# Four-axis palletizing robot arm

**Who needs it and why**
- Small packing halls and press shops that stack cartons or move blanks by hand.
- We sell through dealers, who install the arm and repair it on site.

**What it must do**
- Carry 12 kg, gripper included, at a reach of 1,435 mm from the waist axis. Cartons are up to 400 x 300 mm.
- Keep the gripper face level over the whole work space, also with the power off.
- At 1,000 mm from the waist axis, work with that face anywhere from 200 to 1,000 mm above the floor.
- Turn ±150° at the waist and ±300° at the tool.
- Reach 180°/s at the waist, 175°/s at the shoulder, 220°/s at the elbow and 500°/s at the tool.
- Hold the load when power fails, and know its position when power returns.
- End the waist's and arm's travel on stops that take a drive stalled at full torque without lasting damage.

**What it must fit**
- Floor plates with four M16 anchors on a 290 mm square; foot within 400 mm square.
- Grippers to ISO 9409-1-50-4-M6, with 8 mm air tube and an M12 eight-pole socket.
- Our separate drive cabinet: 220 V, 4,650 W of motors, two size 16 B connectors.
- Mass 135 kg, for our customers' existing stands.

**Conditions**
- Dry halls with cardboard dust and an occasional splash; no hosing.
- A dealer must be able to replace one damaged cable without dismantling the arm.

**Making and price**
- 400 a year, at a middle price: cost matters, but not at the expense of service life.
- We are a machine builder with our own machining shop. Hard tooling doesn't pay at this volume, and we can't heat-treat large parts.

---

**Keeping the load level**

The cartons only ever turn about a vertical axis, so the arm needs a waist, a shoulder, an elbow and a tool axis. Something must also hold the tool upright. A fifth motor at the wrist could, but it adds a reducer, a drive and moving cables, and the level would hang on three encoder zeros and a brake. I use two parallelograms instead. One rod runs from a fixed anchor behind the shoulder to a bell crank on the elbow axis, and another from the crank to the wrist. The geometry keeps the flange level with the power off.

The crank's legs are 204 and 159 mm long, set 24° and 41° above level. Over the shoulder's travel, 40° back to 85° forward, the rear rod's lever never falls below 89 mm. With the forearm from 20° above level to 70° below, the upper rod keeps at least 58 mm. Neither parallelogram folds flat.

Reach splits into 160 mm from waist to shoulder, 590 mm of lower arm, 595 mm of forearm and 93 mm from wrist to tool axis: 1,438 mm in all. The lower arm stops at 85° forward, where it gives only 588 mm, so 90 mm at the wrist would leave the reach 2 mm short.

**Where the motors go**

The elbow motor could sit at the shoulder and push the forearm through another linkage. On the elbow axis, its 3.3 kg and the reducer's 3.8 kg cost the shoulder 7.1 × 9.81 × 0.59 = 41 N m. The shoulder can afford that, so I save the linkage.

The rods carry the tool's overhang, so the payload loads the links at the wrist pivot: 12 × 9.81 × 1.185 = 139 N m at the shoulder. With the arm's own weight I estimate 360 N m. A 2 kW motor on a 121:1 cycloidal reducer gives 412 N m rated and 1,029 peak, limited by the reducer. That is enough, but only 13 % is spare at rest.

At the elbow, payload and wrist make 17 × 9.81 × 0.595 = 99 N m, and about 125 with the forearm. A 750 W motor gives 2.4 × 121 × 0.8 ≈ 230 N m, with a 612 N m peak.

The waist uses the shoulder's reducer, so dealers stock one unit for both. Its 1.5 kW motor stands on the axis and rides on the carrier, which makes the ratio 120. Stretched out, payload and arm come to about 52 kg m², so 1,029 N m reaches 180°/s in 3.14 × 52 / 1,029 = 0.16 s, before the motor's own inertia. The reducer's main bearings carry the whole arm, about 470 N m of tilt at rest.

At the tool, a 12 kg carton of 400 × 300 mm has 0.25 kg m². Reaching 500°/s in 0.2 s takes 11 N m. A 400 W motor with a 50:1 strain wave unit is rated for 25 N m, and the unit's crossed roller bearing carries the flange.

All four motors have brakes and absolute encoders.

**Iron below, aluminium above**

At 400 a year, sand casting suits the housings and links: patterns are affordable and cores give hollow sections. A welded arm would need stress relief, which we can't do. Most outer walls of the castings get 1° of draft, and machined faces 2 to 3 mm of stock.

Base, turntable, rod anchor and lower arm are ductile iron. The lower arm is a closed box 60 mm deep, tapering from 139 to 91 mm, with walls of mostly 6 mm and windows that hold the core. Halfway along the first window its two edge walls alone have a section modulus of about 39,000 mm³, so the shoulder's peak gives 26 MPa. Stiffness decides here: aluminium in the same outline would bend about 2.4 times as much. I pay for that in mass.

Forearm, crank and wrist body are A356, since weight out there costs shoulder torque. The foundry supplies them treated to T6.

The rods are 18 × 2 mm S355 tube with welded studs. One end has a left-hand thread, so turning a rod levels the flange. Shafts, pins and flanges are turned; pinions are hobbed, hardened and ground 16MnCr5; covers and brackets are laser cut, and bent where needed.

**Stops that don't break the arm**

Each stop meets polyurethane just past the end of travel. At the waist, a lug meets a sleeved 24 mm steel pin 192 mm from the axis: 1,029 / 0.192 = 5.4 kN. It acts 47 mm above the pin's seat and gives 187 MPa, well under S355's yield. The shoulder's pads are 40 mm across; the forward one takes drive and weight together: (1,029 + 360) / 0.126 = 11 kN, or 8.8 MPa. The rear one, closer to the axis, takes about as much.

The elbow's own buffers don't protect the parallelograms, because shoulder and elbow move the forearm's tilt together. Two more buffers therefore act between forearm and crank. Their moment returns through the rear rod: 612 / 0.089 = 6.9 kN of push at most, against an Euler load of about 19 kN for the plain tube over 590 mm. At the lower stop the weight adds about 58 N m, which makes 7.5 kN of pull. These buffers are 40 mm long, to soften the blow on crank and rod.

All these sums need torque limits in the cabinet's drives, set to the reducers' peaks. At its 24 A peak, three times rated, the shoulder motor could otherwise give 3 × 6.4 × 121 × 0.8 ≈ 1,860 N m.

**Eleven lines round a blocked centre**

A hollow waist would let cables run straight up, but it pushes the motor off the axis and needs another gear stage. Here four power cables, four encoder cables, gripper cable, air tube and earth wire lie in two sleeves that roll round the reducer's pedestal. The runs are 169 mm apart in height. Acetal trays and a shelf guide them, and drains in the floor let splashes out.

In the turntable's rear chest the trunk ends in coded sockets, an air union and an earth screw. Separate leads go on to the motors and the gripper. Conduits and glands are split, so a dealer unplugs one lead and lifts it out. Two lithium cells on their own hatch feed the encoders through separate fuses and diodes; one holds while the other is changed.

**Putting it together**

The base comes first, with the waist reducer and the trunk in its open drum. The turntable is lowered over them and screwed to the carrier from above. Shoulder reducer, lower arm, forearm and wrist follow, then anchor, rods and crank. The taper bearings at crank and wrist are preloaded with peeled shims. Leads, covers and the connector box come last. Notches for a gauge blade zero waist and tool; reamed holes for an 8 mm pin zero shoulder and elbow.

**Check against the brief**

- Payload: met on torque; shoulder heating in continuous duty is to be tested.
- Reach: met. At 85° forward the tool axis reaches 160 + 590 cos 5° + 595 + 93 = 1,436 mm.
- Level flange: met by equal link lengths; accuracy to be tested.
- Height at 1,000 mm: met, 51 to 1,144 mm.
- Waist and tool travel: met, ±170° and ±360°.
- Speeds: the motors' top speeds give 200, 198, 247 and 600°/s. The targets need more than the rated 3,000 rpm, so they are to be tested with 12 kg.
- Holding the load and keeping position: provided for; to be tested.
- Stops under a stalled drive: pin and rod hold by calculation, provided the drives' torque is limited; the other pieces in the load paths are to be tested.
- Floor, gripper and cabinet interfaces: met, with a 340 mm foot, four 18 mm anchor holes on a 290 mm square, four M6 threads on a 50 mm circle, an 8 mm air union, an eight-pole M12 socket, two 16 B connectors and 4,650 W of motors at 220 V.
- Mass: missed. I estimate 154 kg, mostly because of the iron. Base and turntable must become A356 too: their roughly 70 kg of iron replaced wall for wall saves 70 × (1 − 2.7 / 7.1) = 43 kg, which leaves about 24 kg for thicker pieces. Their stiffness, threads and screw seats then have to be worked out again, and the waist pin's seat must outlast the pin.
- Dust and splashes: to be tested. The waist seam is open, so hosing stays forbidden.
- Cable replacement: met for the leads beyond the chest, by their plugs and split covers. Missed for the trunk, which comes out only with the turntable lifted. The drum's wall needs an opening with a screwed cover, through which the trunk can be unclipped and drawn out; its size has to be tried out.
- Service life: not shown. The hours of reducers and bearings have to be worked out for a full duty cycle, accelerations included, and the rolling trunk needs an endurance test.
- Price: not costed; castings, motors and reducers have to be priced before release.

The weak spot is a full-speed crash with the drive still pushing. It bends the waist pin, which is then replaced, and at the tilt stops it can overload crank, rear rod, anchor and rod pins. After any crash these parts and the reducers must be inspected and the flange's level checked. Crank, rear rod, anchor and rod pins must be made to stay whole in such a crash, or the gripper can tip and drop its load. The blow has to be worked out from the buffers' travel and tested with 12 kg; thicker pieces cost mass.

I haven't put the aluminium base and turntable, the drum's opening or the crash-proof crank, rod, anchor and pins into the model below yet. All three changes hold up its release, since each alters a casting.

design.py (build123d, millimetres) builds the pieces and their assembly, and ends with product, the parts list, where each made piece names the folder of its shop programs. Its other words: bodies: what moves as one, the first standing still; joins: how the copies of a body hold; joints: a tree, each at 0 in the pose drawn; stops: copies that meet at the end of a range; loops: pins that close a linkage; couples: gears, screws, belts and cables; cables: drawn only; order: each copy with the way it comes from, and how far; show: about six seconds of the product at work; stands: false if it is held, hung or bolted down; mounted: what a wall, door or bench holds; carries: the load of its use; yearly: how many are made in a year; spec: the ratings, loads, sizes and flows of such a product; drives: what moves each axis; tools: tool points with their payload. Part 1 of 5:

FILE: design.py
"""Four-axis palletizing robot, 12 kg payload, 1435 mm reach.

The arm points to -x. Arm links are built with X along the link and Z along their hinges; their Z is the product's y.
"""

import functools
import math
from typing import NamedTuple

from build123d import *


# Axes and links
SHOULDER_AHEAD, SHOULDER_HIGH = 160, 453
LOWER_ARM, FOREARM, TOOL_AHEAD = 590, 595, 93
REAR_LEG, FRONT_LEG = (186, 83), (-119, 105)  # x and z of the rod pins from their hinges: the short sides of both parallelograms
WAIST_TURN, ARM_LEAN, FOREARM_RISE = -9, 2.5, 4.7
WAIST_RANGE, SHOULDER_BACK, SHOULDER_FORWARD, TOOL_RANGE = 170, 40, 85, 360
FOREARM_UP, FOREARM_DOWN = 20, 70  # over and under level
ELBOW_SHUT, ELBOW_OPEN = 18, 175  # least and widest angle between the two arms

# Shop sizes
DRAFT, STOCK, THIN_STOCK = 1, 3, 2
FIT = 0.03  # a spigot is this much under its H7 seat
TIGHT, CUP_TIGHT, SLIDE = 0.02, 0.03, 0.01  # interference of a bearing's outer ring with steel and with aluminium; play of a cone on its journal
LEAD = 0.5  # lead-in chamfers
RING_LEAD, RING_SLOPE = 1, 30  # the lead-in that takes an O-ring: its width, and its angle to the axis
NOTCH_W, NOTCH_D, NOTCH_L, ZERO_PIN = 4, 3, 8, 8  # a gauge blade in two notches zeroes waist and tool, a pin in two reamed holes shoulder and elbow
PITCH = {3: 0.5, 4: 0.7, 5: 0.8, 6: 1, 8: 1.25, 10: 1.5, 12: 1.75, 14: 1.5, 16: 2, 20: 1.5, 32: 1.5}  # M14, M20 and M32 are fine threads
CLEAR = {3: 3.4, 4: 4.5, 5: 5.5, 6: 6.6, 8: 9, 10: 11}


class Servo(NamedTuple):
    """A flange servo motor with brake and absolute encoder."""
    frame: float
    length: float
    flange: float
    pilot: float
    pilot_h: float
    pcd: float
    screw: int
    shaft: float
    reach: float
    cap: tuple  # diameter and height of the finned encoder cap, if it has one
    sockets: tuple  # power, then encoder: thread, y, z


class Cycloid(NamedTuple):
    """A two-stage cycloidal reducer. z = 0 is the seat of its flange, and the carrier looks to +z."""
    flange: float
    flange_h: float
    spigot: float
    back: float
    out: float
    carrier: float
    pcd: float
    screw: int
    out_r: float
    out_screw: int
    dowel: int
    module: float
    face: float
    pin_r: float
    pin: float
    throw: float


WAIST_MOTOR = Servo(110, 185, 12, 95, 5, 130, 8, 19, 35, (74, 40), ((23, 0, -142), (17, 0, -205)))
SHOULDER_MOTOR = Servo(130, 180, 12, 110, 6, 145, 8, 22, 40, (84, 42), ((23, 0, -142), (17, -12, -201)))
ELBOW_MOTOR = Servo(80, 143, 8, 70, 3, 90, 6, 19, 35, (), ((15, 9, -95), (15, -9, -128)))
TOOL_MOTOR = Servo(60, 141, 7, 50, 3, 70, 4, 14, 30, (), ((15, 0, -71), (15, 0, -128)))
BIG = Cycloid(159, 16, 136, 20, 46, 118, 147.5, 6, 38, 10, 8, 1, 10, 60, 5, 1.1)  # size 42, at waist and shoulder
SMALL = Cycloid(133, 14, 113, 18, 44, 94, 123, 5, 30, 8, 6, 0.8, 8, 50, 4, 0.9)  # size 25, at the elbow
PINS, SUN, PLANET, SHIFT, BACKLASH = 40, 15, 45, 0.3, 0.08
CASE_SCREWS, OUT_ANGLES, DOWEL_ANGLE = 16, (60, 90, 120, 240, 270, 300), 75
REGISTER = 6  # how deep a carrier sits in its link
DIAMOND_LAND, DIAMOND_FLANK, DIAMOND_TIGHT = 0.2, 30, 0.01  # diamond pins clock the carriers and the tool flange, which their spigots centre: the lands in diameters, the angle of the flanks, and the oversize of the m6 shank
SEAL_W, GREASE_WAY = 7, 34
KEY_W, KEY_L, KEY_IN, KEY_OUT = 6, 25, 3.5, 2.8  # DIN 6885 A

# Base
FOOT, FOOT_TOP, FOOT_PAD, RELIEF, ANCHOR_SPAN, BASE_PARTING = 340, 31, 75, 6, 290, 12
DRUM, DRUM_TOP, WALL, DRUM_FLOOR = 318, 180, 8, 18
NECK_W, NECK_TOP, NECK_END = 190, 134, 220
PEDESTAL, PEDESTAL_TOP, GREASE_FLOOR = 168, 128, 98
DRAIN_Y, DRAIN_Z, DRAIN_RIB = 55, 18.5, 20  # the waist's grease drains down the pedestal and out at the foot's far edge
POST_AT, POST_SEAT, POST, POST_TOP = 192, 138, 36, 192
POST_PIN, POST_SPIGOT, POST_THREAD, POST_HEX, POST_BOSS, TUNNEL_TOP = 24, 38, 16, 10, 52, 102  # a crash at full speed bends the mild steel pin, which is then replaced
BOX_D, BOX_W, BOX_H, BOX_R, BOX_MID, BOX_WALL = 82, 256, 160, 7, 90, 5
SHEET, GASKET_W, SNUG = 2, 17, 0.3  # a gasket's hole is SNUG under the ring that it holds
RUBBER, WASHER = 2, (6.4, 12, 1.6)  # the neck gasket is squeezed down to the washers that lie in it: bore, outside, height
FOAM, SPACER = 3, (4.3, 8, 2)  # likewise the gaskets of plate and hatch

# Harness. Two sleeves roll side by side round the waist's pedestal, from a clip on the base's floor to one under the turntable's deck
POWER_SLEEVE, SIGNAL_SLEEVE, LOOP_R, POWER_R, SIGNAL_R, LOOP_SPARE = 22, 20, 122, 133, 111, 9  # so many degrees of each run stay flat at the ends of the range
CLIP_ANGLE, CLIP_R, CLIP_SEAT, CLIP_T, CLIP_LINING, CLIP_NUT = 48, 93, 29, 1.6, 2.5, 6
TRAY, TRAY_T, TRAY_SEAT, TRAY_BOSS, ROOF_SEAT, TRAY_MID, TRAY_SPAN, TRAY_ANGLES = (196, 292), 3, 28, 15, 226, 150, 188, (-75, -25, 25, 75)  # the loop rolls between two like trays, its floor and its roof
SHELF_SEAT, SHELF_MID, SHELF_SPAN, SHELF_ANGLES = 177, -18, 120, (-45, 0, 45)  # carries the upper run where the bend never comes
LINER_T, LINER_LOW, LINER_H, LINER_SPAN, LINERS_AT = 1, 32, 145, 115, (103, 219)  # keeps the bend off the cast wall
BRANCH, SLEEVE, BUNDLE, PAIR = 28, 22, 18, 13  # conduit NW 23, the sleeves in the lower arm and over the wrist, and two cables side by side
GLAND_H, COLLAR = 36, 22  # a conduit lies so deep in its gland
CLIP_REACH, CLIP_W = {BRANCH: 22, BUNDLE: 17, PAIR: 14}, {BRANCH: 20, BUNDLE: 20, PAIR: 12}  # the wide clips hold the ends of moving loops
BRANCH_BEND, ELBOW_SPLAY = 90, (25, -20)  # the conduit's fixed bends; at both its clips it heads so far outward, so that its loop over the elbow is round
PLUG_PLATE_AT, PLUG_PLATE_SCREWS, PLUG_FIRST, PLUG_STEP = -8, [(164, -15), (182, -15)], (99, 19), (20, 19)  # in the chest the trunk ends in sockets, which the motors' leads plug into
PLUG, PLUG_FLANGE, PLUG_NOSE, PLUG_PLAY, BARB = 15, 18, 12, 0.2, 0.5
SOCKET_BACK, SOCKET_FLOOR, SOCKET_FRONT, PLUG_TAIL = 12, -3, -12, -22  # from the back of the plug plate

# Turntable
DISC, SKIRT, DISC_PARTING, DECK, DECK_T, DECK_PAD = 317, 181.5, 194, 247, 10, 250
HUB, GUSSET = 136, (94, 12)  # the hub, and the reach and width of its gussets
HOUSING, HOUSING_RIM, HOUSING_END, HOUSING_RECESS = 192, -45, 76, 176
SHOULDER_MOTOR_Y, SHOULDER_SEAT_Y = -10, 50
UPRIGHT_NEAR, UPRIGHT_FAR, UPRIGHT_REAR, GUSSET_Y = -44, 64, -66, -88
SIDE_WALL_Y, SIDE_WALL_TOP, SIDE_BOSS = -143, 345, 25
CHEST_END, CHEST_W, CHEST_TOP, CHEST_WALL, LID_T = 206, 158, 272, 12, 4
CHEST_FLOOR = DISC_PARTING + WALL
LEG_EDGES, LEG_WINDOW = (216 - SHOULDER_HIGH, DECK - SHOULDER_HIGH, -UPRIGHT_REAR - SHOULDER_AHEAD), (92, 52)  # the leg's foot, the deck and the leg's rear, from the shoulder axis
PORT_Y, PORT_Z = -168, 198
DECK_GLAND, CHEST_GLAND = (46, -100), (170, 81, 234)
ANCHOR_FOOT, ANCHOR_FOOT_H, ANCHOR_NEAR, ANCHOR_PARTING, HEAD_SEAT = (76, 49), 16, 111, 124, (21.5, 6)
ANCHOR_LEAN = 4  # degrees; the column deepens toward its foot, where it takes the rear rod's pull as a moment

# Lower arm
ARM_NEAR, ARM_FAR, ARM_WALL, ARM_EDGE = 78, 138, 6, 7
ARM_ROOT, ARM_TIP, ARM_HUB, ARM_HEAD = 139, 91, 176, 128  # widths at the two axes, diameters of the two hubs
WINDOW, WINDOWS_AT, FAR_WINDOW_AT = (80, 58), (227, 399), 332
CUP, CUP_END, CUP_ROOM = 138, 156, 114  # the cable cup on the shoulder axis
ARM_GLAND_AT, OUT_GRIP = (262, -5), 19
DOG_R, DOG_W, DOG_H = 102, (50, 68), 11  # the dog over the shoulder
ARM_BRACKET_SCREWS = [(134, -8), (119, -42)]  # the bracket holds the elbow's conduit beyond the crank
SCALLOP, SCALLOP_AT, SCALLOP_FLOOR = 44, (192, 68.5), 109  # keeps the rear edge off the rod anchor's head while the buffer gives

# Forearm
ELBOW_HOUSING, ELBOW_RECESS, ELBOW_MOTOR_Y, ELBOW_SEAT_Y = 143, 124, 8, 54
BEAM_ROOT, BEAM_TIP, BEAM_W, FOREARM_W, WEB = 101, 54, 46, 58, 8
POCKETS_AT, RIBS_AT, PAD_AT, PAD_HOLES = ((102, 245), (259, 400), (412, 556)), (252, 406), 85, 17
BUMPS_AT, BUMP = (210, 292), (30, 3)  # two low pads on the top edge
TIP, TIP_BEARING, TIP_SEAL, TIP_SEAL_SEAT = 54, (20, 42, 15, 12), 30, 47  # taper roller bearing 32004: bore, outside, width, outer ring
CIRCLIP = (44.5, 1.85, 1.75)  # DIN 472 for a bore of 42: groove, its width, and the ring's thickness
FAR_POCKET, WAY = 124, (30, 22)  # where the first far pocket begins, and the cable way that leads from it to the motor
BRACKET_AT, BRACKET_T, BRACKET_SCREWS = (335, -9), 5, [(-26, -7), (6, -7)]  # holds the cables between rod and lower arm, and their loop beyond the crank
BRACKET_CLIPS = (-85, 180), (-7, 102)  # along the bracket, and off the forearm's face

# Bell crank and rods
CRANK_MID, CRANK_PLATE, CRANK_HUB, CRANK_NEAR, CRANK_FAR, CRANK_BOSS = 172, (165, 184), 74, 141, 188, 36
CRANK_BEARING, CRANK_SHOULDER, CRANK_SEAL, CRANK_SEAL_SEAT = (25, 47, 15, 11.5), (165, 171), 35, 52  # taper roller bearing 32005
LEG_NEAR, LEG_ROOT, CRANK_WEB, WEB_FACES = 143, 54, (74, 79), (-16, 8)  # the deep front leg, and the web to its post: where that begins, its near edge, and its faces off the leg's axis
STUB_FLANGE, STUB_SEAT, STUB_FLANGE_T, CAP_H, CAP_PCD = 80, 116, 10, 14, 60
REAR_ROD_Y, UPPER_ROD_Y, PIN_FACE = 152, 66, 11  # a lever's face lies PIN_FACE from its rod
ROD, ROD_WALL, ROD_TUBE, ROD_THREAD, STUD_COLLAR, STUD_PLUG, STUD_THREAD = 18, 2, 422, 12, 10, 15, 36
EYE, EYE_W, EYE_SHANK, EYE_L, EYE_TAP = 33, 18, 20, 58, 26
EYE_BEARING, EYE_BALL, EYE_SHOULDER = (12, 22, 10, 7), 18, 19.5  # spherical plain bearing GE 12: bore, outside, width, outer ring
SNAP_RING = (22.6, 1.1, 1, 1.75)  # groove, its width, and the ring's thickness and width
BUSH, BUSH_SEAT, PIN_HEAD, PIN_THREAD, PIN_END = 16, 8, 26, 10, 31

# Wrist
WRIST_W, WRIST_FRONT, WRIST_LOW, WRIST_TOP, FORK, LEVER_NEAR, LEVER_BOSS = 100, -143, -12, 20, 62, 37, 34
ADAPTER, ADAPTER_TOP, ADAPTER_T, ADAPTER_SPIGOT = 94, -10, 12, 56
WAVE_FLANGE, WAVE_FLANGE_H, WAVE_BODY, WAVE_OUT, WAVE_PCD, WAVE_OUT_PCD, WAVE_BORE, WAVE_HUB, WAVE_RATIO = 93, 12, 72, 39, 82, 42, 14, 22, 50
FLANGE_T, FLANGE_PCD, FLANGE_RECESS, FLANGE_SPIGOT, FLANGE_SPIGOT_H = 11, 50, 31.5, 63, 6  # ISO 9409-1-50-4-M6
SHAFT_FLANGE, SHAFT_FLANGE_T, SHAFT_PCD, TIP_SHOULDER, SLEEVE_END, SHAFT_END = 52, 3, 42, 6, 48, 65
LEVER_FAR, OUTLET_AT, OUTLET_SCREWS = 52, -116, [(-14, -68), (-14, -26)]  # the plate with the gripper's air and signal outlets
AIR_OUTLET, SIGNAL_OUTLET, AIR_THREAD, SIGNAL_THREAD = (-4, 42), (-4, 19), 14, 16
LEVER_WAY = (32, 20, 8, (67, 31))  # the way of the motor's cables through the lever
CLIP_POST_M, CLIP_POST_PITCH, CLIP_POST_L, CLIP_POST_STUD, CLIP_POST_AF, CLIP_POST_DEPTH = 5, 0.8, 30, 8, 8, 10  # the hexagon standoff under the wrist's clip
SHIM, TIP_SHIM, CRANK_SHIM = 0.5, 28, 35  # each pair of taper roller bearings is preloaded by a peeled shim: its thickness as drawn, and their diameters

# Stops: each meets a polyurethane buffer so many degrees past the end of its range
STOP_PAST, OPEN_PAST, BUFFER, ELBOW_BUFFER, BUFFER_PLATE = 1, 3, (40, 20, 14), (40, 20, 10), 2  # diameter, height, and the length of the M8 stud
BACK_STOP_AT, FORWARD_STOP_AT, BLOCK_REAR, BLOCK_WEB, TAIL_ANGLE, TAIL_END, TAIL_W = 98, 126, -149, 82, 188, 148, 44  # shoulder: a block behind the housing, between the arm's rear edge and its tail
BLOCK_NEAR = WAIST_MOTOR.frame / 2 + 4  # the block's web fills the room between the waist motor and the lower arm
ELBOW_STOP_AT, STOP_Y, STOP_SPAN, OPEN_LUG_FOOT, STOP_WALL = 96, 53, (32, 73), 18, 14  # elbow: two lugs on the forearm meet the buffers on the flanks of a dog, which stands on a thick part of the lower arm's wall
FLANK_SLOPE, FLANK_SET, FLANK_ENDS, ELBOW_ZERO_AT = 17, 16, (74, 127), 83  # a flank's angle to the arm, how far it is set back from the elbow's axis, and its ends
TILT_BUFFER = (30, 40, 14)  # the forearm's angle to the level is stopped against the crank; these two buffers are long, to spare the crank and the rear rod
RISE_STOP_AT, RISE_STOP_Y, RISE_LUG, RISE_LUG_TOP, RISE_WAY = 153, 60, (40, 36), 75, (28, 41)  # up: a buffer on a lug of the forearm meets the upper rod's eye; the elbow's cables pass through a way under its seat
DROP_STOP_AT, DROP_STOP_Y, DROP_SHELF, DROP_ROOM = 93, 94, 18, 22  # down: a horn of the forearm meets a buffer that is sunk in the crank's web, on a shelf so thick, with room round its axis to bulge
HORN, HORN_T, HORN_TOP, HORN_KNEE = (77, 108), 30, 110, 78  # its inner and outer face; below the knee its root slopes back into the housing

# Connector plate; X is across the robot and Y up
SOCKET, SOCKET_CUT, SOCKET_SCREWS, SOCKETS_AT = (113, 43, 29), (86, 35), (103, 32), (32, -32)  # size 16 B bulkhead housings
BOARD, BOARD_R, BOARD_T, BOARD_AT, BOARD_SCREWS = (44, 70), 2, 1.6, (88, 22), (35, 61)
STANDOFF, STANDOFF_D, STANDOFF_THREAD, NUT_SHANK, NUT_THREAD = 8, 4.2, 4, 5.4, (-0.9, 6.2)  # standoffs and nuts are blind, so that no hole passes the gaskets by
HATCH, HATCH_WINDOW, HATCH_AT, HOLDER = (62, 106), (42, 70), (-89, 0), (34, 58, 11.5)  # the cells come out with their hatch
EARTH_AT, TERMINAL_T, TERMINAL_L, TERMINAL_D = (100, -44), 0.8, 21.5, 4.9
PLATE_LIFT = 150  # every line to the plate has slack for this
AIR_INLET, UNION_L, SIGNAL_L = (76, -27), 18, 14  # a bulkhead union reaches so far each way from its flange, the signal socket so far behind it

UP, DOWN, NEAR, FAR, REAR = (0, 0, 1), (0, 0, -1), (0, -1, 0), (0, 1, 0), (1, 0, 0)
LOW, HIGH = (Align.CENTER, Align.CENTER, Align.MIN), (Align.CENTER, Align.CENTER, Align.MAX)
CUT = Mode.SUBTRACT


def polar(r, angle):
    return r * math.cos(math.radians(angle)), r * math.sin(math.radians(angle))


def evenly(count, start=0):
    return [start + 360 * k / count for k in range(count)]


def ring(r, angles, z, plane=Plane.XY):
    return [tuple(plane.from_local_coords((*polar(r, a), z))) for a in angles]


def corners(w, h, centre=(0, 0)):
    return [(centre[0] + i * w / 2, centre[1] + j * h / 2) for i, j in ((1, 1), (-1, 1), (-1, -1), (1, -1))]


def placed(place, x, y):
    return tuple((place * Pos(x, y)).position)[:2]


def hinge_plane(x, z, angle):
    """Z along a horizontal hinge, X at that angle above +x."""
    along = polar(1, angle)
    return Plane((x, 0, z), (along[0], 0, along[1]), FAR)


# Where the links stand
SHOULDER = (-SHOULDER_AHEAD, SHOULDER_HIGH)
ELBOW = tuple(a + b for a, b in zip(SHOULDER, polar(LOWER_ARM, 90 - ARM_LEAN)))
WRIST = tuple(a + b for a, b in zip(ELBOW, polar(FOREARM, 180 - FOREARM_RISE)))
ON_BASE = Plane.XY.rotated((0, 0, -WAIST_TURN))
ON_HOUSING = hinge_plane(*SHOULDER, 180)
ON_ARM = hinge_plane(*SHOULDER, 90 - ARM_LEAN)
ON_FOREARM = hinge_plane(*ELBOW, 180 - FOREARM_RISE)
ON_CRANK = hinge_plane(*ELBOW, 180)
ON_WRIST = Plane((WRIST[0], 0, WRIST[1]), REAR, UP)
WRIST_SIDE = hinge_plane(0, 0, 180)  # the pivot, in the wrist body
TOOL_AXIS = Plane((-TOOL_AHEAD, 0, 0), REAR, UP)
WAIST_OUT = PEDESTAL_TOP + BIG.out
WAIST_CARRIER = Plane((0, 0, 0), NEAR, UP)
ARM_TOP = Plane((LOWER_ARM, 0, 0), REAR, UP)
ANCHOR_X, ANCHOR_H, ANCHOR_FACE = SHOULDER[0] + REAR_LEG[0], SHOULDER[1] + REAR_LEG[1] - DECK_PAD, REAR_ROD_Y - PIN_FACE
ON_ANCHOR = Plane((ANCHOR_X, 0, DECK_PAD), (-1, 0, 0), FAR)
ANCHOR_MID = ANCHOR_FACE - ANCHOR_FOOT[1] / 2
CRANK_REAR, CRANK_FRONT = (-REAR_LEG[0], REAR_LEG[1]), (-FRONT_LEG[0], FRONT_LEG[1])
BOX_FACE = Plane((NECK_END, 0, BOX_MID), FAR, REAR)
ARM_MID, LEG_ANGLE = (ARM_NEAR + ARM_FAR) / 2, math.degrees(math.atan2(*CRANK_FRONT[::-1]))
ARM_TAPER = math.degrees(math.atan((ARM_ROOT - ARM_TIP) / 2 / LOWER_ARM))
BEAM_TAPER = math.degrees(math.atan((BEAM_ROOT - BEAM_TIP) / 2 / FOREARM))

# The faces of the stops; x runs outward along each
TAIL, CRANK_LEG = Rot(0, 0, TAIL_ANGLE), Rot(0, 0, LEG_ANGLE)
BACK_STOP = Rot(0, 0, 90 + SHOULDER_BACK + STOP_PAST) * Pos(0, ARM_ROOT / 2) * Rot(0, 0, -ARM_TAPER) * Pos(0, BUFFER[1])  # on the housing
FORWARD_STOP = Rot(0, 0, 90 - SHOULDER_FORWARD - STOP_PAST) * TAIL
DOG = ARM_TOP.location * Rot(0, 0, 180)  # in the lower arm
FLANKS = {side: Rot(0, 0, side * FLANK_SLOPE) * Pos(0, -side * FLANK_SET) for side in (1, -1)}  # on the dog: front and rear
FOLD_STOP = Rot(0, 0, STOP_PAST - ELBOW_SHUT) * FLANKS[1] * Pos(0, ELBOW_BUFFER[1])  # on the forearm
OPEN_STOP = Rot(0, 0, -ELBOW_OPEN - OPEN_PAST) * FLANKS[-1] * Pos(0, -ELBOW_BUFFER[1])
RISE_STOP = Pos(0, placed(Rot(0, 0, -FOREARM_UP - STOP_PAST), *CRANK_FRONT)[1] - EYE / 2 - TILT_BUFFER[1])
DROP_STOP = Rot(0, 0, FOREARM_DOWN + STOP_PAST) * CRANK_LEG * Pos(0, WEB_FACES[1])
DROP_SEAT = CRANK_LEG * Pos(0, WEB_FACES[1] - TILT_BUFFER[1])  # on the crank
HORN_AT = placed(DROP_STOP, sum(HORN) / 2, HORN_T / 2)

# The bent plates: the foot lies on z = 0, and the bend begins at y = 0
ON_BRACKET = Plane((*BRACKET_AT, FOREARM_W / 2), (*polar(1, ELBOW_SPLAY[1]), 0), UP)
ON_ARM_BRACKET = Plane(Pos(*ARM_GLAND_AT, ARM_FAR) * Rot(0, 0, ELBOW_SPLAY[0]) * Pos(0, -BRANCH / 2 - CLIP_LINING - 2 * BRACKET_T))
ON_PLUG_PLATE = Plane((0, PLUG_PLATE_AT, CHEST_FLOOR), REAR, UP)
ON_OUTLET = Plane((OUTLET_AT, LEVER_FAR, 0), DOWN, FAR)


class Holes(NamedTuple):
    """Like holes: their mouths, and the way that these look."""
    at: list
    out: tuple
    d: float
    depth: float
    kind: str = "drill"  # drill, flat, tap, ream or sink
    through: bool = False


class Notch(NamedTuple):
    """A zero notch: its place on an edge, the way that it opens, and the way that the edge's face looks."""
    at: tuple
    out: tuple
    up: tuple
    length: int = NOTCH_L


def tap_drill(d):
    return round(d - PITCH[d] + 0.01, 1)


def case_holes(unit, z, plane=Plane.XY, depth=16):
    return Holes(ring(unit.pcd / 2, evenly(CASE_SCREWS), z, plane), tuple(plane.z_dir), unit.screw, depth, "tap")


def motor_holes(motor, z, out, plane=Plane.XY):
    return Holes(ring(motor.pcd / 2, evenly(4, 45), z, plane), out, motor.screw, 2 * motor.screw, "tap")


def dowel_hole(unit, z, plane=Plane.XY):
    return Holes(ring(unit.carrier / 2 - unit.dowel - 2, [DOWEL_ANGLE], z, plane), tuple(-plane.z_dir), unit.dowel, unit.dowel + 1, "ream")


def pin_hole(face, out, depth=15, through=False):
    return Holes([tuple(Vector(face) - Vector(out) * BUSH_SEAT)], out, PIN_THREAD, depth, "tap", through)


def stud_hole(face, along, z, way, buffer, lean=0):
    """The thread of a buffer, in a face that looks that way along y and leans so many degrees toward +z."""
    out = (face * Pos(0, way * polar(1, lean)[0], polar(1, lean)[1])).position - face.position
    return Holes([tuple((face * Pos(along, 0, z)).position)], tuple(out), 8, buffer[2] + 2, "tap")


def grease_port(r, angle, z, plane=Plane.XY):
    return Holes(ring(r, [angle], z, plane), tuple(plane.from_local_coords(polar(1, angle)) - plane.origin), 8, 11, "tap")


def grease_way(port, depth=GREASE_WAY):
    return port._replace(d=tap_drill(port.d), depth=depth, kind="drill")


def carrier_port(hub, r, angle, face, plane=Plane.XY):
    """A port in the rim of a hub, and its ways to the pocket of a planet gear, which lies at r on the carrier's face."""
    port = grease_port(hub / 2, angle, face + 9, plane)
    return Holes(ring(r, [angle], face, plane), DOWN, 6, 10), grease_way(port, hub / 2 - r + 5), port


# Holes of the base
NECK_SCREWS = corners(164, 96, (0, 72 - BOX_MID))
ANCHOR_HOLES = Holes([(*p, 0) for p in corners(ANCHOR_SPAN, ANCHOR_SPAN)], DOWN, 18, FOOT_TOP, through=True)  # for M16 anchors
FLOOR_DOWELS = Holes([(x * (ANCHOR_SPAN / 2 - 35), ANCHOR_SPAN / 2 + 5, 0) for x in (-1, 1)], DOWN, 10, 14, "ream")
WAIST_CASE = case_holes(BIG, PEDESTAL_TOP)
POST_HOLE = Holes([(POST_AT, 0, POST_SEAT - POST_SPIGOT)], UP, 12, POST_THREAD + 1, "tap", True)
NECK_HOLES = Holes([tuple(BOX_FACE.from_local_coords(p)) for p in NECK_SCREWS], REAR, 6, 12, "tap")
BASE_CLIP = Holes(ring(CLIP_R, [CLIP_ANGLE], CLIP_SEAT), UP, 5, 11, "tap")
TRAY_HOLES = Holes(ring(LOOP_R, [TRAY_MID + angle for angle in TRAY_ANGLES], TRAY_SEAT), UP, 4, 11, "tap")
SHELF_HOLES = Holes(ring(LOOP_R, [SHELF_MID + angle for angle in SHELF_ANGLES], SHELF_SEAT), UP, 4, 11, "tap")
SEAM_R = DRUM / 2 - 3
BASE_NOTCH, TURNTABLE_NOTCH = Notch((0, SEAM_R, DRUM_TOP), FAR, UP), Notch((0, SEAM_R, SKIRT), FAR, DOWN)
FLOOR_DRAINS = Holes(ring(LOOP_R, evenly(4, 12), DRUM_FLOOR), UP, CLEAR[6], DRUM_FLOOR - RELIEF, through=True)  # of the cable room
WAIST_DRAIN = Holes([(0, FOOT / 2, DRAIN_Z)], FAR, 14, 13, "tap")
WAIST_DRAIN_WAYS = Holes(WAIST_DRAIN.at, FAR, 10, FOOT / 2 - DRAIN_Y + 4), Holes([(0, DRAIN_Y, GREASE_FLOOR)], UP, 8, GREASE_FLOOR - DRAIN_Z)

# Holes of the connector box and its plate
PLATE_SCREWS = [(x * (BOX_W / 2 - 9), y * (BOX_H / 2 - 9)) for x in (-1, 0, 1) for y in (-1, 1)]
BOX_HOLES = Holes([(*p, 0) for p in NECK_SCREWS], DOWN, CLEAR[6], BOX_WALL + 3, through=True)
BOX_EARTH = Holes([(82, -18, 0)], DOWN, 6, BOX_HOLES.depth, "tap", True)
PLATE_HOLES = Holes([(*p, BOX_D) for p in PLATE_SCREWS], UP, 4, 10, "tap")
LINES = {"waist power": 9, "waist encoder": 6, "shoulder power": 9, "shoulder encoder": 6, "elbow power": 7, "elbow encoder": 6, "tool power": 7, "tool encoder": 6, "air": 8, "gripper": 5, "earth": 3.6}
CABLE_STEP, CABLE_GRIP, FIRST_PASS, SLIT = 13, 0.6, (8, -34), 0.15
NECK_PAD, NECK_MID = (NECK_W - 2, NECK_TOP - BASE_PARTING - 2, 14), (0, (NECK_TOP + BASE_PARTING) / 2 - BOX_MID + 1)
NECK_PASSES = {line: (FIRST_PASS[0] - k // 2 * CABLE_STEP, FIRST_PASS[1] + k % 2 * CABLE_STEP) for k, line in enumerate(LINES)}
NECK_SLITS = [(row[0], row[-1]) for row in (list(NECK_PASSES.values())[n::2] for n in (0, 1))]
SOCKET_NUTS = [p for y in SOCKETS_AT for p in corners(*SOCKET_SCREWS, (0, y))]
HATCH_SCREWS, HOLDER_POSTS = [(0, -44), (0, 44)], [(0, -15), (0, 15)]
HATCH_NUTS = [(HATCH_AT[0] + x, HATCH_AT[1] + y) for x, y in HATCH_SCREWS]
BOARD_POSTS = corners(*BOARD_SCREWS, BOARD_AT)

# Holes of the turntable
WAIST_MOTOR_HOLES = motor_holes(WAIST_MOTOR, DECK_PAD, UP)
WAIST_OUT_HOLES = Holes(ring(BIG.out_r, OUT_ANGLES, WAIST_OUT, WAIST_CARRIER), DOWN, CLEAR[10], OUT_GRIP + 1)
WAIST_OUT_HEADS = Holes(ring(BIG.out_r, OUT_ANGLES, DECK_PAD - WAIST_MOTOR.pilot_h - LEAD, WAIST_CARRIER), UP, 17, DECK_PAD - WAIST_MOTOR.pilot_h - LEAD - WAIST_OUT - OUT_GRIP, "flat")
WAIST_DOWEL = dowel_hole(BIG, WAIST_OUT, WAIST_CARRIER)
WAIST_FILL = Holes([(0, PORT_Y, PORT_Z)], NEAR, 14, 13, "tap")
WAIST_FILL_WAYS = Holes(WAIST_FILL.at, NEAR, 12.5, 124), Holes([(0, -49, WAIST_OUT)], DOWN, 8, PORT_Z - WAIST_OUT)
LID_SCREWS = [(x, side * y) for x, y in ((81, 66), (150, 72), (199, 45)) for side in (-1, 1)]
LID_HOLES = Holes([(*p, CHEST_TOP) for p in LID_SCREWS], UP, 4, 10, "tap")
ANCHOR_SCREWS, ANCHOR_PINS = corners(58, 26, (0, ANCHOR_MID)), [(x, ANCHOR_MID - 17) for x in (-12, 12)]
ANCHOR_SEAT = Holes([(ANCHOR_X + x, y, DECK_PAD) for x, y in ANCHOR_SCREWS], UP, 8, 16, "tap")
ANCHOR_DOWELS = Holes([(ANCHOR_X + x, y, DECK_PAD) for x, y in ANCHOR_PINS], UP, 6, 8, "ream")
DECK_GLAND_HOLE = Holes([(*DECK_GLAND, DECK_PAD)], UP, 32, DECK_PAD - DECK + DECK_T, "tap", True)
CHEST_GLAND_HOLE = Holes([CHEST_GLAND], FAR, 32, CHEST_WALL + 4, "tap", True)
DECK_CLIP_SEAT = ROOF_SEAT + TRAY_SEAT - CLIP_SEAT
TURNTABLE_CLIP = Holes(ring(CLIP_R, [CLIP_ANGLE], DECK), UP, CLEAR[5], DECK - DECK_CLIP_SEAT, through=True)
ROOF_HOLES = Holes([(x, y, ROOF_SEAT) for x, y, _ in TRAY_HOLES.at], DOWN, 4, 11, "tap")
PLUG_PLATE_HOLES = Holes([tuple(ON_PLUG_PLATE.from_local_coords(p)) for p in PLUG_PLATE_SCREWS], UP, 5, WALL, "tap", True)
CHEST_EARTH = Holes([(170, 14, CHEST_FLOOR)], UP, 6, WALL, "tap", True)
PLUG_ROWS = ("waist encoder", "shoulder encoder", "waist power", "shoulder power"), ("elbow encoder", "tool encoder", "elbow power"), ("air", "gripper", "tool power")
PLUG_SPOTS = {line: (PLUG_FIRST[0] + i * PLUG_STEP[0], PLUG_FIRST[1] + j * PLUG_STEP[1]) for j, row in enumerate(PLUG_ROWS) for i, line in enumerate(row)}
PLUGGED = [line for line in PLUG_SPOTS if line != "air"]
SHOULDER_MOTOR_HOLES = motor_holes(SHOULDER_MOTOR, SHOULDER_MOTOR_Y, NEAR, ON_HOUSING)
SHOULDER_CASE = case_holes(BIG, SHOULDER_SEAT_Y, ON_HOUSING)
SHOULDER_PORT = grease_port(HOUSING / 2 - 2, 90, 24, ON_HOUSING)  # the grease leaves here, behind the reducer
RECESS_PORT = Holes(ring(HOUSING_RECESS / 2 - 12, [90], SHOULDER_MOTOR_Y + 1, ON_HOUSING), NEAR, 8, 11, "tap")  # a second way out for it, over the motor
RECESS_SPOT = Holes(ring(HOUSING_RECESS / 2 - 12, [90], SHOULDER_MOTOR_Y, ON_HOUSING), NEAR, 17, 1, "flat")
BACK_STUD = stud_hole(ON_HOUSING.location * BACK_STOP, BACK_STOP_AT, ARM_MID, -1, BUFFER)
TAIL_ZERO_AT = placed(TAIL, 96, 34)
HOUSING_ZERO_AT = placed(Rot(0, 0, 90), *TAIL_ZERO_AT)  # in line with the tail's hole when the arm stands upright
HOUSING_ZERO = Holes([tuple(ON_HOUSING.from_local_coords((*HOUSING_ZERO_AT, HOUSING_END - 2)))], FAR, ZERO_PIN, 12, "ream")
DECK_FIXINGS = Holes([(-85, y, DECK) for y in (-105, 105)], UP, 8, DECK - ROOF_SEAT, "tap", True)  # hold the casting on the mill, and are plugged afterwards
CHEST_DRAINS = Holes([(180, y, CHEST_FLOOR) for y in (-45, 45)], UP, CLEAR[6], WALL, through=True)
SIDE_BOSSES = corners(33, 55, (-5, 294))

# Holes of the rod anchor
ANCHOR_FOOT_HOLES = Holes([(x, 0, y) for x, y in ANCHOR_SCREWS], NEAR, CLEAR[8], ANCHOR_FOOT_H, through=True)
ANCHOR_FOOT_DOWELS = Holes([(x, 0, y) for x, y in ANCHOR_PINS], NEAR, 6, 9, "ream")
ANCHOR_PIN = pin_hole((0, ANCHOR_H, ANCHOR_FACE), UP)

# Holes of the lower arm
SHOULDER_OUT_Y, ELBOW_OUT_Y = SHOULDER_SEAT_Y + BIG.out, ELBOW_SEAT_Y + SMALL.out
SHOULDER_OUT_HOLES = Holes(ring(BIG.out_r, OUT_ANGLES, SHOULDER_OUT_Y), DOWN, CLEAR[10], OUT_GRIP + STOCK, through=True)
ELBOW_OUT_HOLES = Holes(ring(SMALL.out_r, OUT_ANGLES, ELBOW_OUT_Y, ARM_TOP), DOWN, CLEAR[8], STUB_SEAT - ELBOW_OUT_Y + STOCK, through=True)
SHOULDER_DOWEL, ELBOW_DOWEL = dowel_hole(BIG, SHOULDER_OUT_Y), dowel_hole(SMALL, ELBOW_OUT_Y, ARM_TOP)
PINION_ROOMS = Holes([(0, 0, SHOULDER_OUT_Y)], DOWN, 17, 7, "flat"), Holes([(LOWER_ARM, 0, ELBOW_OUT_Y)], DOWN, 17, 7, "flat")
STUB_RELIEF = Holes([(LOWER_ARM, 0, STUB_SEAT)], UP, 30, 1, "flat")
CUP_HOLES = Holes(ring((CUP + CUP_ROOM) / 4, evenly(6, 30), CUP_END), UP, 4, 10, "tap")
ARM_GLAND_HOLE = Holes([(*ARM_GLAND_AT, ARM_FAR + 4)], UP, 32, ARM_WALL + 4, "tap", True)
ARM_ZERO, TAIL_ZERO = Holes([(LOWER_ARM - ELBOW_ZERO_AT, 0, STOP_SPAN[0])], DOWN, ZERO_PIN, 12, "ream"), Holes([(*TAIL_ZERO_AT, ARM_MID - TAIL_W / 2)], DOWN, ZERO_PIN, TAIL_W, "ream", True)
TAIL_STUD = stud_hole(TAIL * Pos(0, BUFFER[1]), FORWARD_STOP_AT, ARM_MID, -1, BUFFER)
ARM_PORTS = carrier_port(ARM_HUB, 45, 165, SHOULDER_OUT_Y), carrier_port(ARM_HEAD, 36, 0, ELBOW_OUT_Y, ARM_TOP)  # the shoulder's grease enters here and the elbow's leaves
ARM_EARTH = Holes(ring(44, [190], SHOULDER_OUT_Y + OUT_GRIP), UP, 6, 10, "tap")
FLANK_STUDS = [stud_hole(DOG * flank, ELBOW_STOP_AT, STOP_Y, side, ELBOW_BUFFER, -DRAFT) for side, flank in FLANKS.items()]
DOG_HOLE = Holes([(DOG_R + 10, 0, ARM_NEAR - DOG_H)], DOWN, 6, 8)
ARM_BRACKET_HOLES = Holes([tuple(ON_ARM_BRACKET.from_local_coords(p)) for p in ARM_BRACKET_SCREWS], UP, 6, ARM_WALL, "tap", True)
ARM_FIXINGS = Holes([(WINDOWS_AT[0], y, ARM_FAR) for y in (-19, 19)], UP, 6, ARM_WALL, "tap", True)  # hold the casting on the mill together with the bracket's holes, and are plugged afterwards

# Holes of the forearm
ELBOW_MOTOR_HOLES = motor_holes(ELBOW_MOTOR, ELBOW_MOTOR_Y, DOWN)
ELBOW_CASE = case_holes(SMALL, ELBOW_SEAT_Y, depth=18)
CLIP_SPOTS = [(RIBS_AT[0], PAD_HOLES), (RIBS_AT[0], -PAD_HOLES), (RIBS_AT[1], 0)]
FOREARM_NEAR_HOLES = Holes([(*p, -FOREARM_W / 2) for p in CLIP_SPOTS + [(PAD_AT, PAD_HOLES), (PAD_AT, -PAD_HOLES)]], DOWN, 5, 11, "tap")
FOREARM_FIXINGS = Holes([(*p, -FOREARM_W / 2) for p in CLIP_SPOTS], DOWN, tap_drill(5), FOREARM_W)  # go right through, to hold the casting on the mill
FOREARM_CLIPS = Holes([(*p, FOREARM_W / 2) for p in CLIP_SPOTS[::2]], UP, 5, 11, "tap")
BRACKET_HOLES = Holes([tuple(ON_BRACKET.from_local_coords(p)) for p in BRACKET_SCREWS], UP, 5, 13, "tap")
ELBOW_PORT = grease_port(ELBOW_HOUSING / 2 - 0.5, 10.5 * 360 / CASE_SCREWS, 30)  # the grease enters here, low down behind the reducer, between two of its screws
ELBOW_WAY = grease_way(ELBOW_PORT, 22)
FOREARM_ZERO = Holes([(0, -ELBOW_ZERO_AT, FOREARM_W / 2)], UP, ZERO_PIN, FOREARM_W / 2, "ream", True)  # in line with the lower arm's hole when the two stand square
RISE_STUD = stud_hole(RISE_STOP, RISE_STOP_AT, RISE_STOP_Y, 1, TILT_BUFFER, DRAFT)

# Holes of the crank and the wrist
CAP_HOLES = Holes(ring(CAP_PCD / 2, evenly(4, 45), CRANK_FAR), UP, 4, 13, "tap")
CRANK_PIN_FACES = (*CRANK_REAR, REAR_ROD_Y + PIN_FACE), (*CRANK_FRONT, UPPER_ROD_Y + PIN_FACE)
CRANK_PINS = pin_hole(CRANK_PIN_FACES[0], DOWN, 14, True), pin_hole(CRANK_PIN_FACES[1], DOWN)
DROP_STUD = stud_hole(DROP_SEAT, DROP_STOP_AT, DROP_STOP_Y, 1, TILT_BUFFER, -DRAFT)._replace(depth=DROP_SHELF + 1, through=True)
LEVER_FACE = (FRONT_LEG[0], UPPER_ROD_Y - PIN_FACE, FRONT_LEG[1])
LEVER_PIN = pin_hole(LEVER_FACE, FAR, 14, True)
WRIST_CLIP = Holes([(-47.5, 0, WRIST_TOP)], UP, 5, 11, "tap")
OUTLET_HOLES = Holes([tuple(ON_OUTLET.from_local_coords(p)) for p in OUTLET_SCREWS], FAR, 5, 12, "tap")
WRIST_NOTCH, FLANGE_NOTCH = Notch((WRIST_FRONT - 1, 0, WRIST_LOW), (-1, 0, 0), DOWN), Notch((0, WAVE_BODY / 2, 0), FAR, DOWN, FLANGE_T - FLANGE_SPIGOT_H + 1)
EAR_FACE = -WRIST_W / 2 + SHAFT_FLANGE_T
SHAFT_HOLES = Holes(ring(SHAFT_PCD / 2, evenly(4, 45), EAR_FACE, WRIST_SIDE), NEAR, 3, 8, "tap")
WAVE_ANGLES = evenly(8, 22.5)
ADAPTER_HOLES = Holes(ring(WAVE_PCD / 2, WAVE_ANGLES, ADAPTER_TOP, TOOL_AXIS), DOWN, 5, 13, "tap")
ADAPTER_PASSES = Holes(ring(WAVE_PCD / 2, WAVE_ANGLES, 0), DOWN, CLEAR[5], ADAPTER_T, through=True)
TOOL_MOTOR_HOLES = Holes(ring(TOOL_MOTOR.pcd / 2, evenly(4, 45), 0), DOWN, 4, ADAPTER_T, "tap", True)
FLANGE_PASSES = Holes(ring(WAVE_OUT_PCD / 2, WAVE_ANGLES, FLANGE_T), UP, CLEAR[4], FLANGE_T, through=True)
FLANGE_HEADS = Holes(FLANGE_PASSES.at, UP, 8, 5, "flat")
TOOL_HOLES = Holes(ring(FLANGE_PCD / 2, evenly(4, 45), FLANGE_T), UP, 6, FLANGE_T, "tap", True)

TOOL_DOWEL = Holes(ring(FLANGE_PCD / 2, [0], FLANGE_T), UP, 6, FLANGE_T, "ream", True)
FLANGE_DOWEL = Holes(ring(WAVE_OUT_PCD / 2, [90], FLANGE_T), UP, 4, FLANGE_T, "ream", True)  # clocks the flange on the reducer
STUB_PASSES = Holes(ring(SMALL.out_r, OUT_ANGLES, STUB_SEAT), DOWN, CLEAR[8], STUB_FLANGE_T, through=True)
CAP_PASSES = Holes(ring(CAP_PCD / 2, evenly(4, 45), CAP_H), UP, CLEAR[4], CAP_H, through=True)
SHAFT_PASSES = Holes(ring(SHAFT_PCD / 2, evenly(4, 45), -WRIST_W / 2), DOWN, 3, SHAFT_FLANGE_T, "sink", True)
LID_PASSES = Holes([(*p, LID_T) for p in LID_SCREWS], UP, 4, LID_T, "sink", True)
TRAY_PASSES = Holes(ring(LOOP_R, TRAY_ANGLES, TRAY_T), UP, 4, TRAY_T, "sink", True)
SHELF_PASSES = Holes(ring(LOOP_R, SHELF_ANGLES, TRAY_T), UP, 4, TRAY_T, "sink", True)
BRACKET_PASSES = Holes([(*p, BRACKET_T) for p in BRACKET_SCREWS], UP, CLEAR[5], BRACKET_T, through=True)
BRACKET_THREADS = Holes([(x, 2 * BRACKET_T, z) for x, z in BRACKET_CLIPS], FAR, 5, BRACKET_T, "tap", True)
ARM_CLIP_AT = BRANCH_BEND + CLIP_W[BRANCH] / 2, ARM_GLAND_HOLE.at[0][2] - ARM_FAR + GLAND_H + BRANCH_BEND - CLIP_REACH[BRANCH]
ARM_BRACKET_PASSES = Holes([(*p, BRACKET_T) for p in ARM_BRACKET_SCREWS], UP, CLEAR[6], BRACKET_T, through=True)
ARM_BRACKET_THREAD = Holes([(ARM_CLIP_AT[0], 2 * BRACKET_T, ARM_CLIP_AT[1])], FAR, 5, BRACKET_T, "tap", True)


# Features
def outline(*points):
    """A polygon whose corners are (x, y) or (x, y, radius)."""
    with BuildSketch() as sketch:
        Polygon(*[p[:2] for p in points], align=None)
        for x, y, r in [p for p in points if len(p) == 3]:
            fillet(sketch.vertices().sort_by_distance((x, y, 0))[0], r)
    return sketch.sketch


def panel(w, h, r, centre=(0, 0)):
    return outline(*[(*p, r) for p in corners(w, h, centre)])


def disc(d, centre=(0, 0)):
    with BuildSketch() as sketch:
        with Locations(centre):
            Circle(d / 2)
    return sketch.sketch


def sector(inner, outer, span, r):
    """A piece of a ring between two diameters, symmetric about x, with round corners."""
    with BuildSketch() as sketch:
        with BuildLine():
            arcs = [CenterArc((0, 0), d / 2, -span / 2, span) for d in (inner, outer)]
            for end in (0, 1):
                Line(arcs[0] @ end, arcs[1] @ end)
        make_face()
        fillet(sketch.vertices(), r)
    return sketch.sketch


def belt(*wheels):
    """The outline that is drawn tight round circles (x, y, radius), anticlockwise; a negative radius is a hollow."""
    runs = []
    for (x0, y0, r0), (x1, y1, r1) in zip(wheels, wheels[1:] + wheels[:1]):
        out = Vector(polar(1, math.degrees(math.atan2(y1 - y0, x1 - x0) - math.acos((r0 - r1) / math.hypot(x1 - x0, y1 - y0)))))
        runs.append((Vector(x0, y0) + out * r0, Vector(x1, y1) + out * r1))
    with BuildSketch() as sketch:
        with BuildLine():
            for (start, end), (onward, _) in zip(runs, runs[1:] + runs[:1]):
                Line(start, end)
                TangentArc(end, onward, tangent=end - start)
        make_face()
    return sketch.sketch


def drafted(sketch, start, end, r=0, draft=DRAFT):
    """The sketch drawn from one level to another, leaning in as it goes, with its far edge rounded."""
    with BuildPart() as body:
        extrude(sketch, abs(end - start), dir=UP, taper=draft)
        if r:
            fillet(body.edges().group_by(Axis.Z)[-1], r)
    return (body.part if end > start else body.part.mirror(Plane.XY)).moved(Pos(0, 0, start))


def parted(sketch, low, parting, high, r_low=0, r_high=0):
    """A cast body with draft both ways from its parting."""
    return drafted(sketch, parting, low, r_low).fuse(drafted(sketch, parting, high, r_high))


def lug(sketch, root, tip, r=0, at=STOP_Y):
    """A drafted stop that has the sketch's size at the level of its buffer."""
    with BuildSketch() as foot:
        add(sketch)
        offset(amount=abs(at - root) * math.tan(math.radians(DRAFT)))
    return drafted(foot.sketch, root, tip, r)


def barrel(d, start, end, centre=(0, 0), plane=Plane.XY, mode=Mode.ADD):
    with Locations(plane.location * Pos(*centre, (start + end) / 2)):
        Cylinder(d / 2, abs(end - start), mode=mode)


def block(x, y, z, mode=Mode.ADD):
    with Locations(Pos(*[sum(span) / 2 for span in (x, y, z)])):
        Box(*[abs(b - a) for a, b in (x, y, z)], mode=mode)


def turned(*profile):
    """A body of revolution about z from its half section, in diameters and levels."""
    with BuildPart() as body:
        with BuildSketch(Plane.XZ):
            Polygon(*[(d / 2, z) for d, z in profile], align=None)
        revolve(axis=Axis.Z)
    return body.part


class Seat(NamedTuple):
    """A bored seat with a lead-in at its mouth."""
    d: float
    mouth: float
    floor: float
    centre: tuple = (0, 0)
    plane: Plane = Plane.XY
    lead: float = LEAD
    slope: float = 45


def ring_seat(d, mouth, floor, plane=Plane.XY):
    """The seat of a spigot that carries an O-ring."""
    return Seat(d, mouth, floor, plane=plane, lead=RING_LEAD, slope=RING_SLOPE)


def bore(*seats):
    cuts = []
    for d, mouth, floor, centre, plane, lead, slope in seats:
        lip = [(d + 2 * lead, mouth), (d, mouth + math.copysign(lead / math.tan(math.radians(slope)), floor - mouth))] if lead else [(d, mouth)]
        cuts.append(turned((0, mouth), *lip, (d, floor), (0, floor)).moved(plane.location * Pos(*centre)))
    add(cuts, mode=CUT)


def drilled_depth(holes):
    """A blind thread or reamed hole is drilled deeper than it is finished."""
    return holes.depth + (0 if holes.through else {"tap": 3 * PITCH.get(holes.d, 0), "ream": 1}.get(holes.kind, 0))


def hole_shape(holes):
    d, depth = holes.d, holes.depth
    if holes.kind == "sink":  # ISO 10642
        return turned((0, 0), (2.24 * d, 0), (CLEAR[d], (CLEAR[d] - 2.24 * d) / 2), (CLEAR[d], -depth), (0, -depth))
    if holes.kind in ("tap", "ream") and not holes.through:
        pilot = tap_drill(d) if holes.kind == "tap" else d - 0.2
        return turned((0, 0), (d, 0), (d, -depth), (pilot, -depth), (pilot, -drilled_depth(holes)), (0, -drilled_depth(holes)))
    return turned((0, 0), (d, 0), (d, -depth), (0, -depth))


def drill(*sets):
    add([shape.moved(Plane(p, z_dir=holes.out).location) for holes, shape in zip(sets, map(hole_shape, sets)) for p in holes.at], mode=CUT)


def notch(mark):
    with BuildSketch(Plane(mark.at, mark.out, mark.up), mode=Mode.PRIVATE) as slot:
        SlotOverall(2 * NOTCH_D, NOTCH_W)
        Rectangle(2 * NOTCH_D, NOTCH_W, align=(Align.MIN, Align.CENTER))
    extrude(slot.sketch, mark.length, dir=-Vector(mark.up), mode=CUT)


def blend(body, r):
    """Rounds the corners that the last feature made with what was there."""
    fillet(body.edges(Select.NEW), r)


# Castings, each first as it leaves the foundry and then as machined
def motor_seats(motor, seat, way, seal, plane=Plane.XY):
    """The register of a motor whose shaft points that way along z, and the bore of the lip seal behind it."""
    floor = seat + way * (motor.pilot_h + LEAD)
    return Seat(motor.pilot, seat, floor, plane=plane), Seat(seal, floor, floor + way * (SEAL_W + LEAD), plane=plane)


def spot_face(port):
    return port._replace(at=[tuple(Vector(port.at[0]) + Vector(port.out) * STOCK)], d=14, depth=STOCK, kind="flat")


BASE_SEATS = ring_seat(BIG.spigot, PEDESTAL_TOP, PEDESTAL_TOP - BIG.back - LEAD), Seat(POST_PIN, POST_SEAT, POST_SEAT - POST_SPIGOT, (POST_AT, 0))
ANCHOR_SPOTS = Holes([(x, y, FOOT_TOP) for x, y, _ in ANCHOR_HOLES.at], UP, 32, THIN_STOCK, "flat")


def drum_wall(z):
    """The drum's inside radius at that level."""
    return DRUM / 2 - WALL - 3 * (z - DRUM_FLOOR) / (DRUM_TOP + STOCK - DRUM_FLOOR)


def drum_room():
    """The ring-shaped room of the cable loop, and the tunnel to it through the neck."""
    with BuildPart() as room:
        with BuildSketch(Plane.XZ):
            add(outline((PEDESTAL / 2 + 2, DRUM_FLOOR, 6), (drum_wall(DRUM_FLOOR), DRUM_FLOOR, 6), (drum_wall(DRUM_TOP + STOCK), DRUM_TOP + STOCK), (0, DRUM_TOP + STOCK), (0, PEDESTAL_TOP + STOCK), (PEDESTAL / 2, PEDESTAL_TOP + STOCK)))
        revolve(axis=Axis.Z)
        with BuildSketch(Plane.YZ.offset(NECK_END + STOCK)):
            add(panel(NECK_W - 22, TUNNEL_TOP - BASE_PARTING - 9, 32, (0, (TUNNEL_TOP + BASE_PARTING + 9) / 2)))
        extrude(amount=PEDESTAL / 2 + 14 - NECK_END - STOCK)
    return room.part


@functools.cache
def base_casting():
    with BuildPart() as base:
        add(parted(panel(FOOT, FOOT, 22), -STOCK, BASE_PARTING, FOOT_TOP, 0, 3))
        for w, h in ((FOOT + 40, FOOT - 2 * FOOT_PAD), (FOOT - 2 * FOOT_PAD, FOOT + 40)):
            add(drafted(panel(w, h, 5), -STOCK, RELIEF, 0, 20), mode=CUT)
        add(drafted(disc(DRUM), BASE_PARTING, DRUM_TOP + STOCK))
        blend(base, 4)
        add(drafted(panel(170, NECK_W, 20, (185, 0)), BASE_PARTING, NECK_TOP, 16))
        block((NECK_END + STOCK, 300), (-FOOT, FOOT), (0, DRUM_TOP), CUT)
        add(drafted(disc(POST + 8, (POST_AT, 0)), NECK_TOP - 2, POST_SEAT + STOCK))
        add(drum_room(), mode=CUT)
        add(drafted(disc(POST_BOSS, (POST_AT, 0)), TUNNEL_TOP + 2, POST_SEAT - POST_SPIGOT - POST_HOLE.depth, 3, 15))
        add([drafted(disc(TRAY_BOSS, p[:2]), DRUM_FLOOR - 2, TRAY_SEAT, 2) for p in TRAY_HOLES.at])
        add(drafted(panel(64, 22, 5, (CLIP_R + 20, 0)), DRUM_FLOOR - 2, CLIP_SEAT, 2).rotate(Axis.Z, CLIP_ANGLE))
        add([drafted(panel(40, 14, 6, (LOOP_R + 13, 0)), SHELF_SEAT, SHELF_SEAT - 17, 3).rotate(Axis.Z, SHELF_MID + angle) for angle in SHELF_ANGLES])
        add(drafted(panel(DRAIN_RIB, (DRUM - PEDESTAL) / 2, 3, (0, (DRUM + PEDESTAL) / 4 - WALL / 2)), DRUM_FLOOR - 2, TRAY_SEAT, 2))
        add(drafted(disc(BIG.spigot - 2 * STOCK), PEDESTAL_TOP + STOCK, GREASE_FLOOR, 4, 2), mode=CUT)  # the grease room
        add(drafted(disc(PEDESTAL - 2 * WALL + 4), RELIEF, GREASE_FLOOR - WALL - 1, 8, 2), mode=CUT)
        add(drafted(outline((-DRAIN_RIB / 2, DRAIN_Y - 10, 8), (DRAIN_RIB / 2, DRAIN_Y - 10, 8), (DRAIN_RIB / 2, PEDESTAL / 2 - 3), (-DRAIN_RIB / 2, PEDESTAL / 2 - 3)), GREASE_FLOOR - 2, RELIEF, 0, 0))
    return base.part


def make_base():
    with BuildPart() as base:
        add(base_casting())
        block((-FOOT, FOOT), (-FOOT, FOOT), (-STOCK, 0), CUT)
        barrel(DRUM, DRUM_TOP, DRUM_TOP + STOCK, mode=CUT)
        barrel(PEDESTAL + 10, PEDESTAL_TOP, PEDESTAL_TOP + STOCK, mode=CUT)
        barrel(POST + 10, POST_SEAT, POST_SEAT + STOCK, (POST_AT, 0), mode=CUT)
        block((NECK_END, NECK_END + STOCK), (-FOOT, FOOT), (0, DRUM_TOP), CUT)
        bore(*BASE_SEATS)
        drill(ANCHOR_HOLES, ANCHOR_SPOTS, FLOOR_DOWELS, WAIST_CASE, POST_HOLE, NECK_HOLES, BASE_CLIP, TRAY_HOLES, SHELF_HOLES, FLOOR_DRAINS, WAIST_DRAIN, *WAIST_DRAIN_WAYS)
        notch(BASE_NOTCH)
    return base.part


@functools.cache
def box_casting():
    with BuildPart() as box:
        add(drafted(panel(BOX_W + 1, BOX_H + 1, BOX_R), BOX_D + THIN_STOCK, 0, 3))
        add(drafted(panel(*NECK_PAD, NECK_MID), 1, -THIN_STOCK))
        with BuildSketch(mode=Mode.PRIVATE) as room:
            RectangleRounded(BOX_W - 2 * BOX_WALL + 1, BOX_H - 2 * BOX_WALL + 1, 1)
            for x, y in PLATE_SCREWS:  # screw bosses
                add(panel(24 if x else 14, 24, 6, (x + math.copysign(5, x) * bool(x), y + math.copysign(5, y))), mode=CUT)
        add(drafted(room.sketch, BOX_D + THIN_STOCK, BOX_WALL + 3), mode=CUT)
        fillet(box.faces().filter_by(Plane.XY).sort_by_distance((0, 0, BOX_WALL + 3))[0].edges(), 2)
        add(drafted(panel(140, 84, 26, (0, 72 - BOX_MID)), BOX_WALL + 4, -3, 0, 2), mode=CUT)
    return box.part


def make_connector_box():
    with BuildPart() as box:
        add(box_casting())
        for span in ((-THIN_STOCK, 0), (BOX_D, BOX_D + THIN_STOCK)):
            block((-BOX_W, BOX_W), (-BOX_H, BOX_H), span, CUT)
        drill(BOX_HOLES, BOX_EARTH, PLATE_HOLES)
    return box.part


def chest_outline(inset=0):
    half = [(74, -94, 14), (100, -114, 16), (136, -CHEST_W / 2, 20), (CHEST_END, -CHEST_W / 2, 6)]
    with BuildSketch() as sketch:
        add(outline(*half, *[(x, -y, r) for x, y, r in half[::-1]]))
        if inset:
            offset(amount=-inset)
    return sketch.sketch


def leg_room():
    """The hollow of the housing's leg, and the window that its core is held by."""
    foot, deck, rear = LEG_EDGES
    with BuildPart() as room:
        add(drafted(outline((rear + WALL, -40), (rear + WALL, deck + 3, 8), (38, deck + 3, 8), (59, foot + 76, 30), (78, -40)), UPRIGHT_FAR - WALL, UPRIGHT_NEAR + WALL, 0, 0))
        extrude(Plane.YZ.offset(50) * panel(*LEG_WINDOW, 12, (-122, 10)), 100, dir=REAR)
    return room.part


def stop_block():
    """The shoulder's stop on its web; the back buffer stands on it, and the tail's buffer comes up under it"""
    rear = LEG_EDGES[2]
    top, heel = placed(BACK_STOP, BACK_STOP_AT + BUFFER[0] / 2 + 2, 0), placed(FORWARD_STOP, TAIL_END + 4, 0)
    nose = placed(BACK_STOP, 58, 0), placed(FORWARD_STOP, FORWARD_STOP_AT - BUFFER[0] / 2 - 1, 0)
    back = (*top, 2), (BLOCK_REAR, top[1] - 5, 6), (BLOCK_REAR, heel[1], 3)
    with BuildPart() as stop:
        add(drafted(outline(placed(BACK_STOP, 30, 0), *back, (rear, -130, 20), (rear + 36, -130, 12), (rear + 36, -72)), BLOCK_NEAR, BLOCK_WEB, 0, 0))
        add(drafted(outline((rear + 8, 17), (BLOCK_REAR + 10, 17), (BLOCK_REAR + 10, -25), (rear + 8, -40)), BLOCK_NEAR, HOUSING_END - 2, 0, 0))
        add(drafted(outline((*nose[0], 4), *back, (*nose[1], 2)), BLOCK_WEB, ARM_MID + TAIL_W / 2, 0, 0))
    return stop.part


def upright():
    """The shoulder housing on its hollow leg, with the lifting eye and the stop. X is forward of the shoulder axis and Y above it."""
    foot, deck, rear = LEG_EDGES
    with BuildPart() as leg:
        add(drafted(outline((rear, -15), (rear, deck - 5), (-55, deck - 5), (-55, foot), (16, foot, 14), (46, foot + 26, 60), (66, foot + 72, 90), (91, -15)), UPRIGHT_FAR, GUSSET_Y, 0, 0))
        extrude(Plane.YZ * outline((-50, UPRIGHT_NEAR), (foot - 5, GUSSET_Y + 1), (foot - 5, GUSSET_Y - 5), (0, GUSSET_Y - 5), (0, UPRIGHT_NEAR)), 120, both=True, mode=CUT)
        add(drafted(outline((rear - 20, 10), (rear - 20, deck), (10, deck, 20), (29, foot + 41, 45), (47, foot + 78, 75), (76, 10)), GUSSET_Y - 10, UPRIGHT_NEAR, 0, 0), mode=CUT)
        add(leg_room(), mode=CUT)
        add(parted(disc(HOUSING), HOUSING_RIM, 10, HOUSING_END + STOCK, 2, 0))
        add(parted(belt((-65, 103, 29), (-93 + 5, 30, 5), (10, 84, 5)), -8, 0, 8, 3, 3))
        blend(leg, 3)
        add(drafted(belt((-67, 104, 15), (-74, 76, 6), (-48, 98, 6)), -10, 10, 0, 0), mode=CUT)
        add(stop_block())
        barrel(HOUSING + 2, HOUSING_END + STOCK, BLOCK_WEB, mode=CUT)
        add(drafted(disc(22, HOUSING_ZERO_AT), UPRIGHT_FAR - 2, HOUSING_END - 2, 2))
        add(drafted(disc(HOUSING_RECESS + 1), HOUSING_RIM, SHOULDER_MOTOR_Y + 2, 1), mode=CUT)
        barrel(HOUSING_RECESS - 8, SHOULDER_MOTOR_Y + 3, SHOULDER_MOTOR_Y - STOCK)
        add(drafted(disc(BIG.flange - 4), HOUSING_END + STOCK, SHOULDER_SEAT_Y + STOCK), mode=CUT)
        add(drafted(disc(BIG.spigot - 2 * STOCK), SHOULDER_SEAT_Y + STOCK, 12, 5), mode=CUT)
        barrel(44, HOUSING_RIM, SHOULDER_SEAT_Y, mode=CUT)
    return leg.part
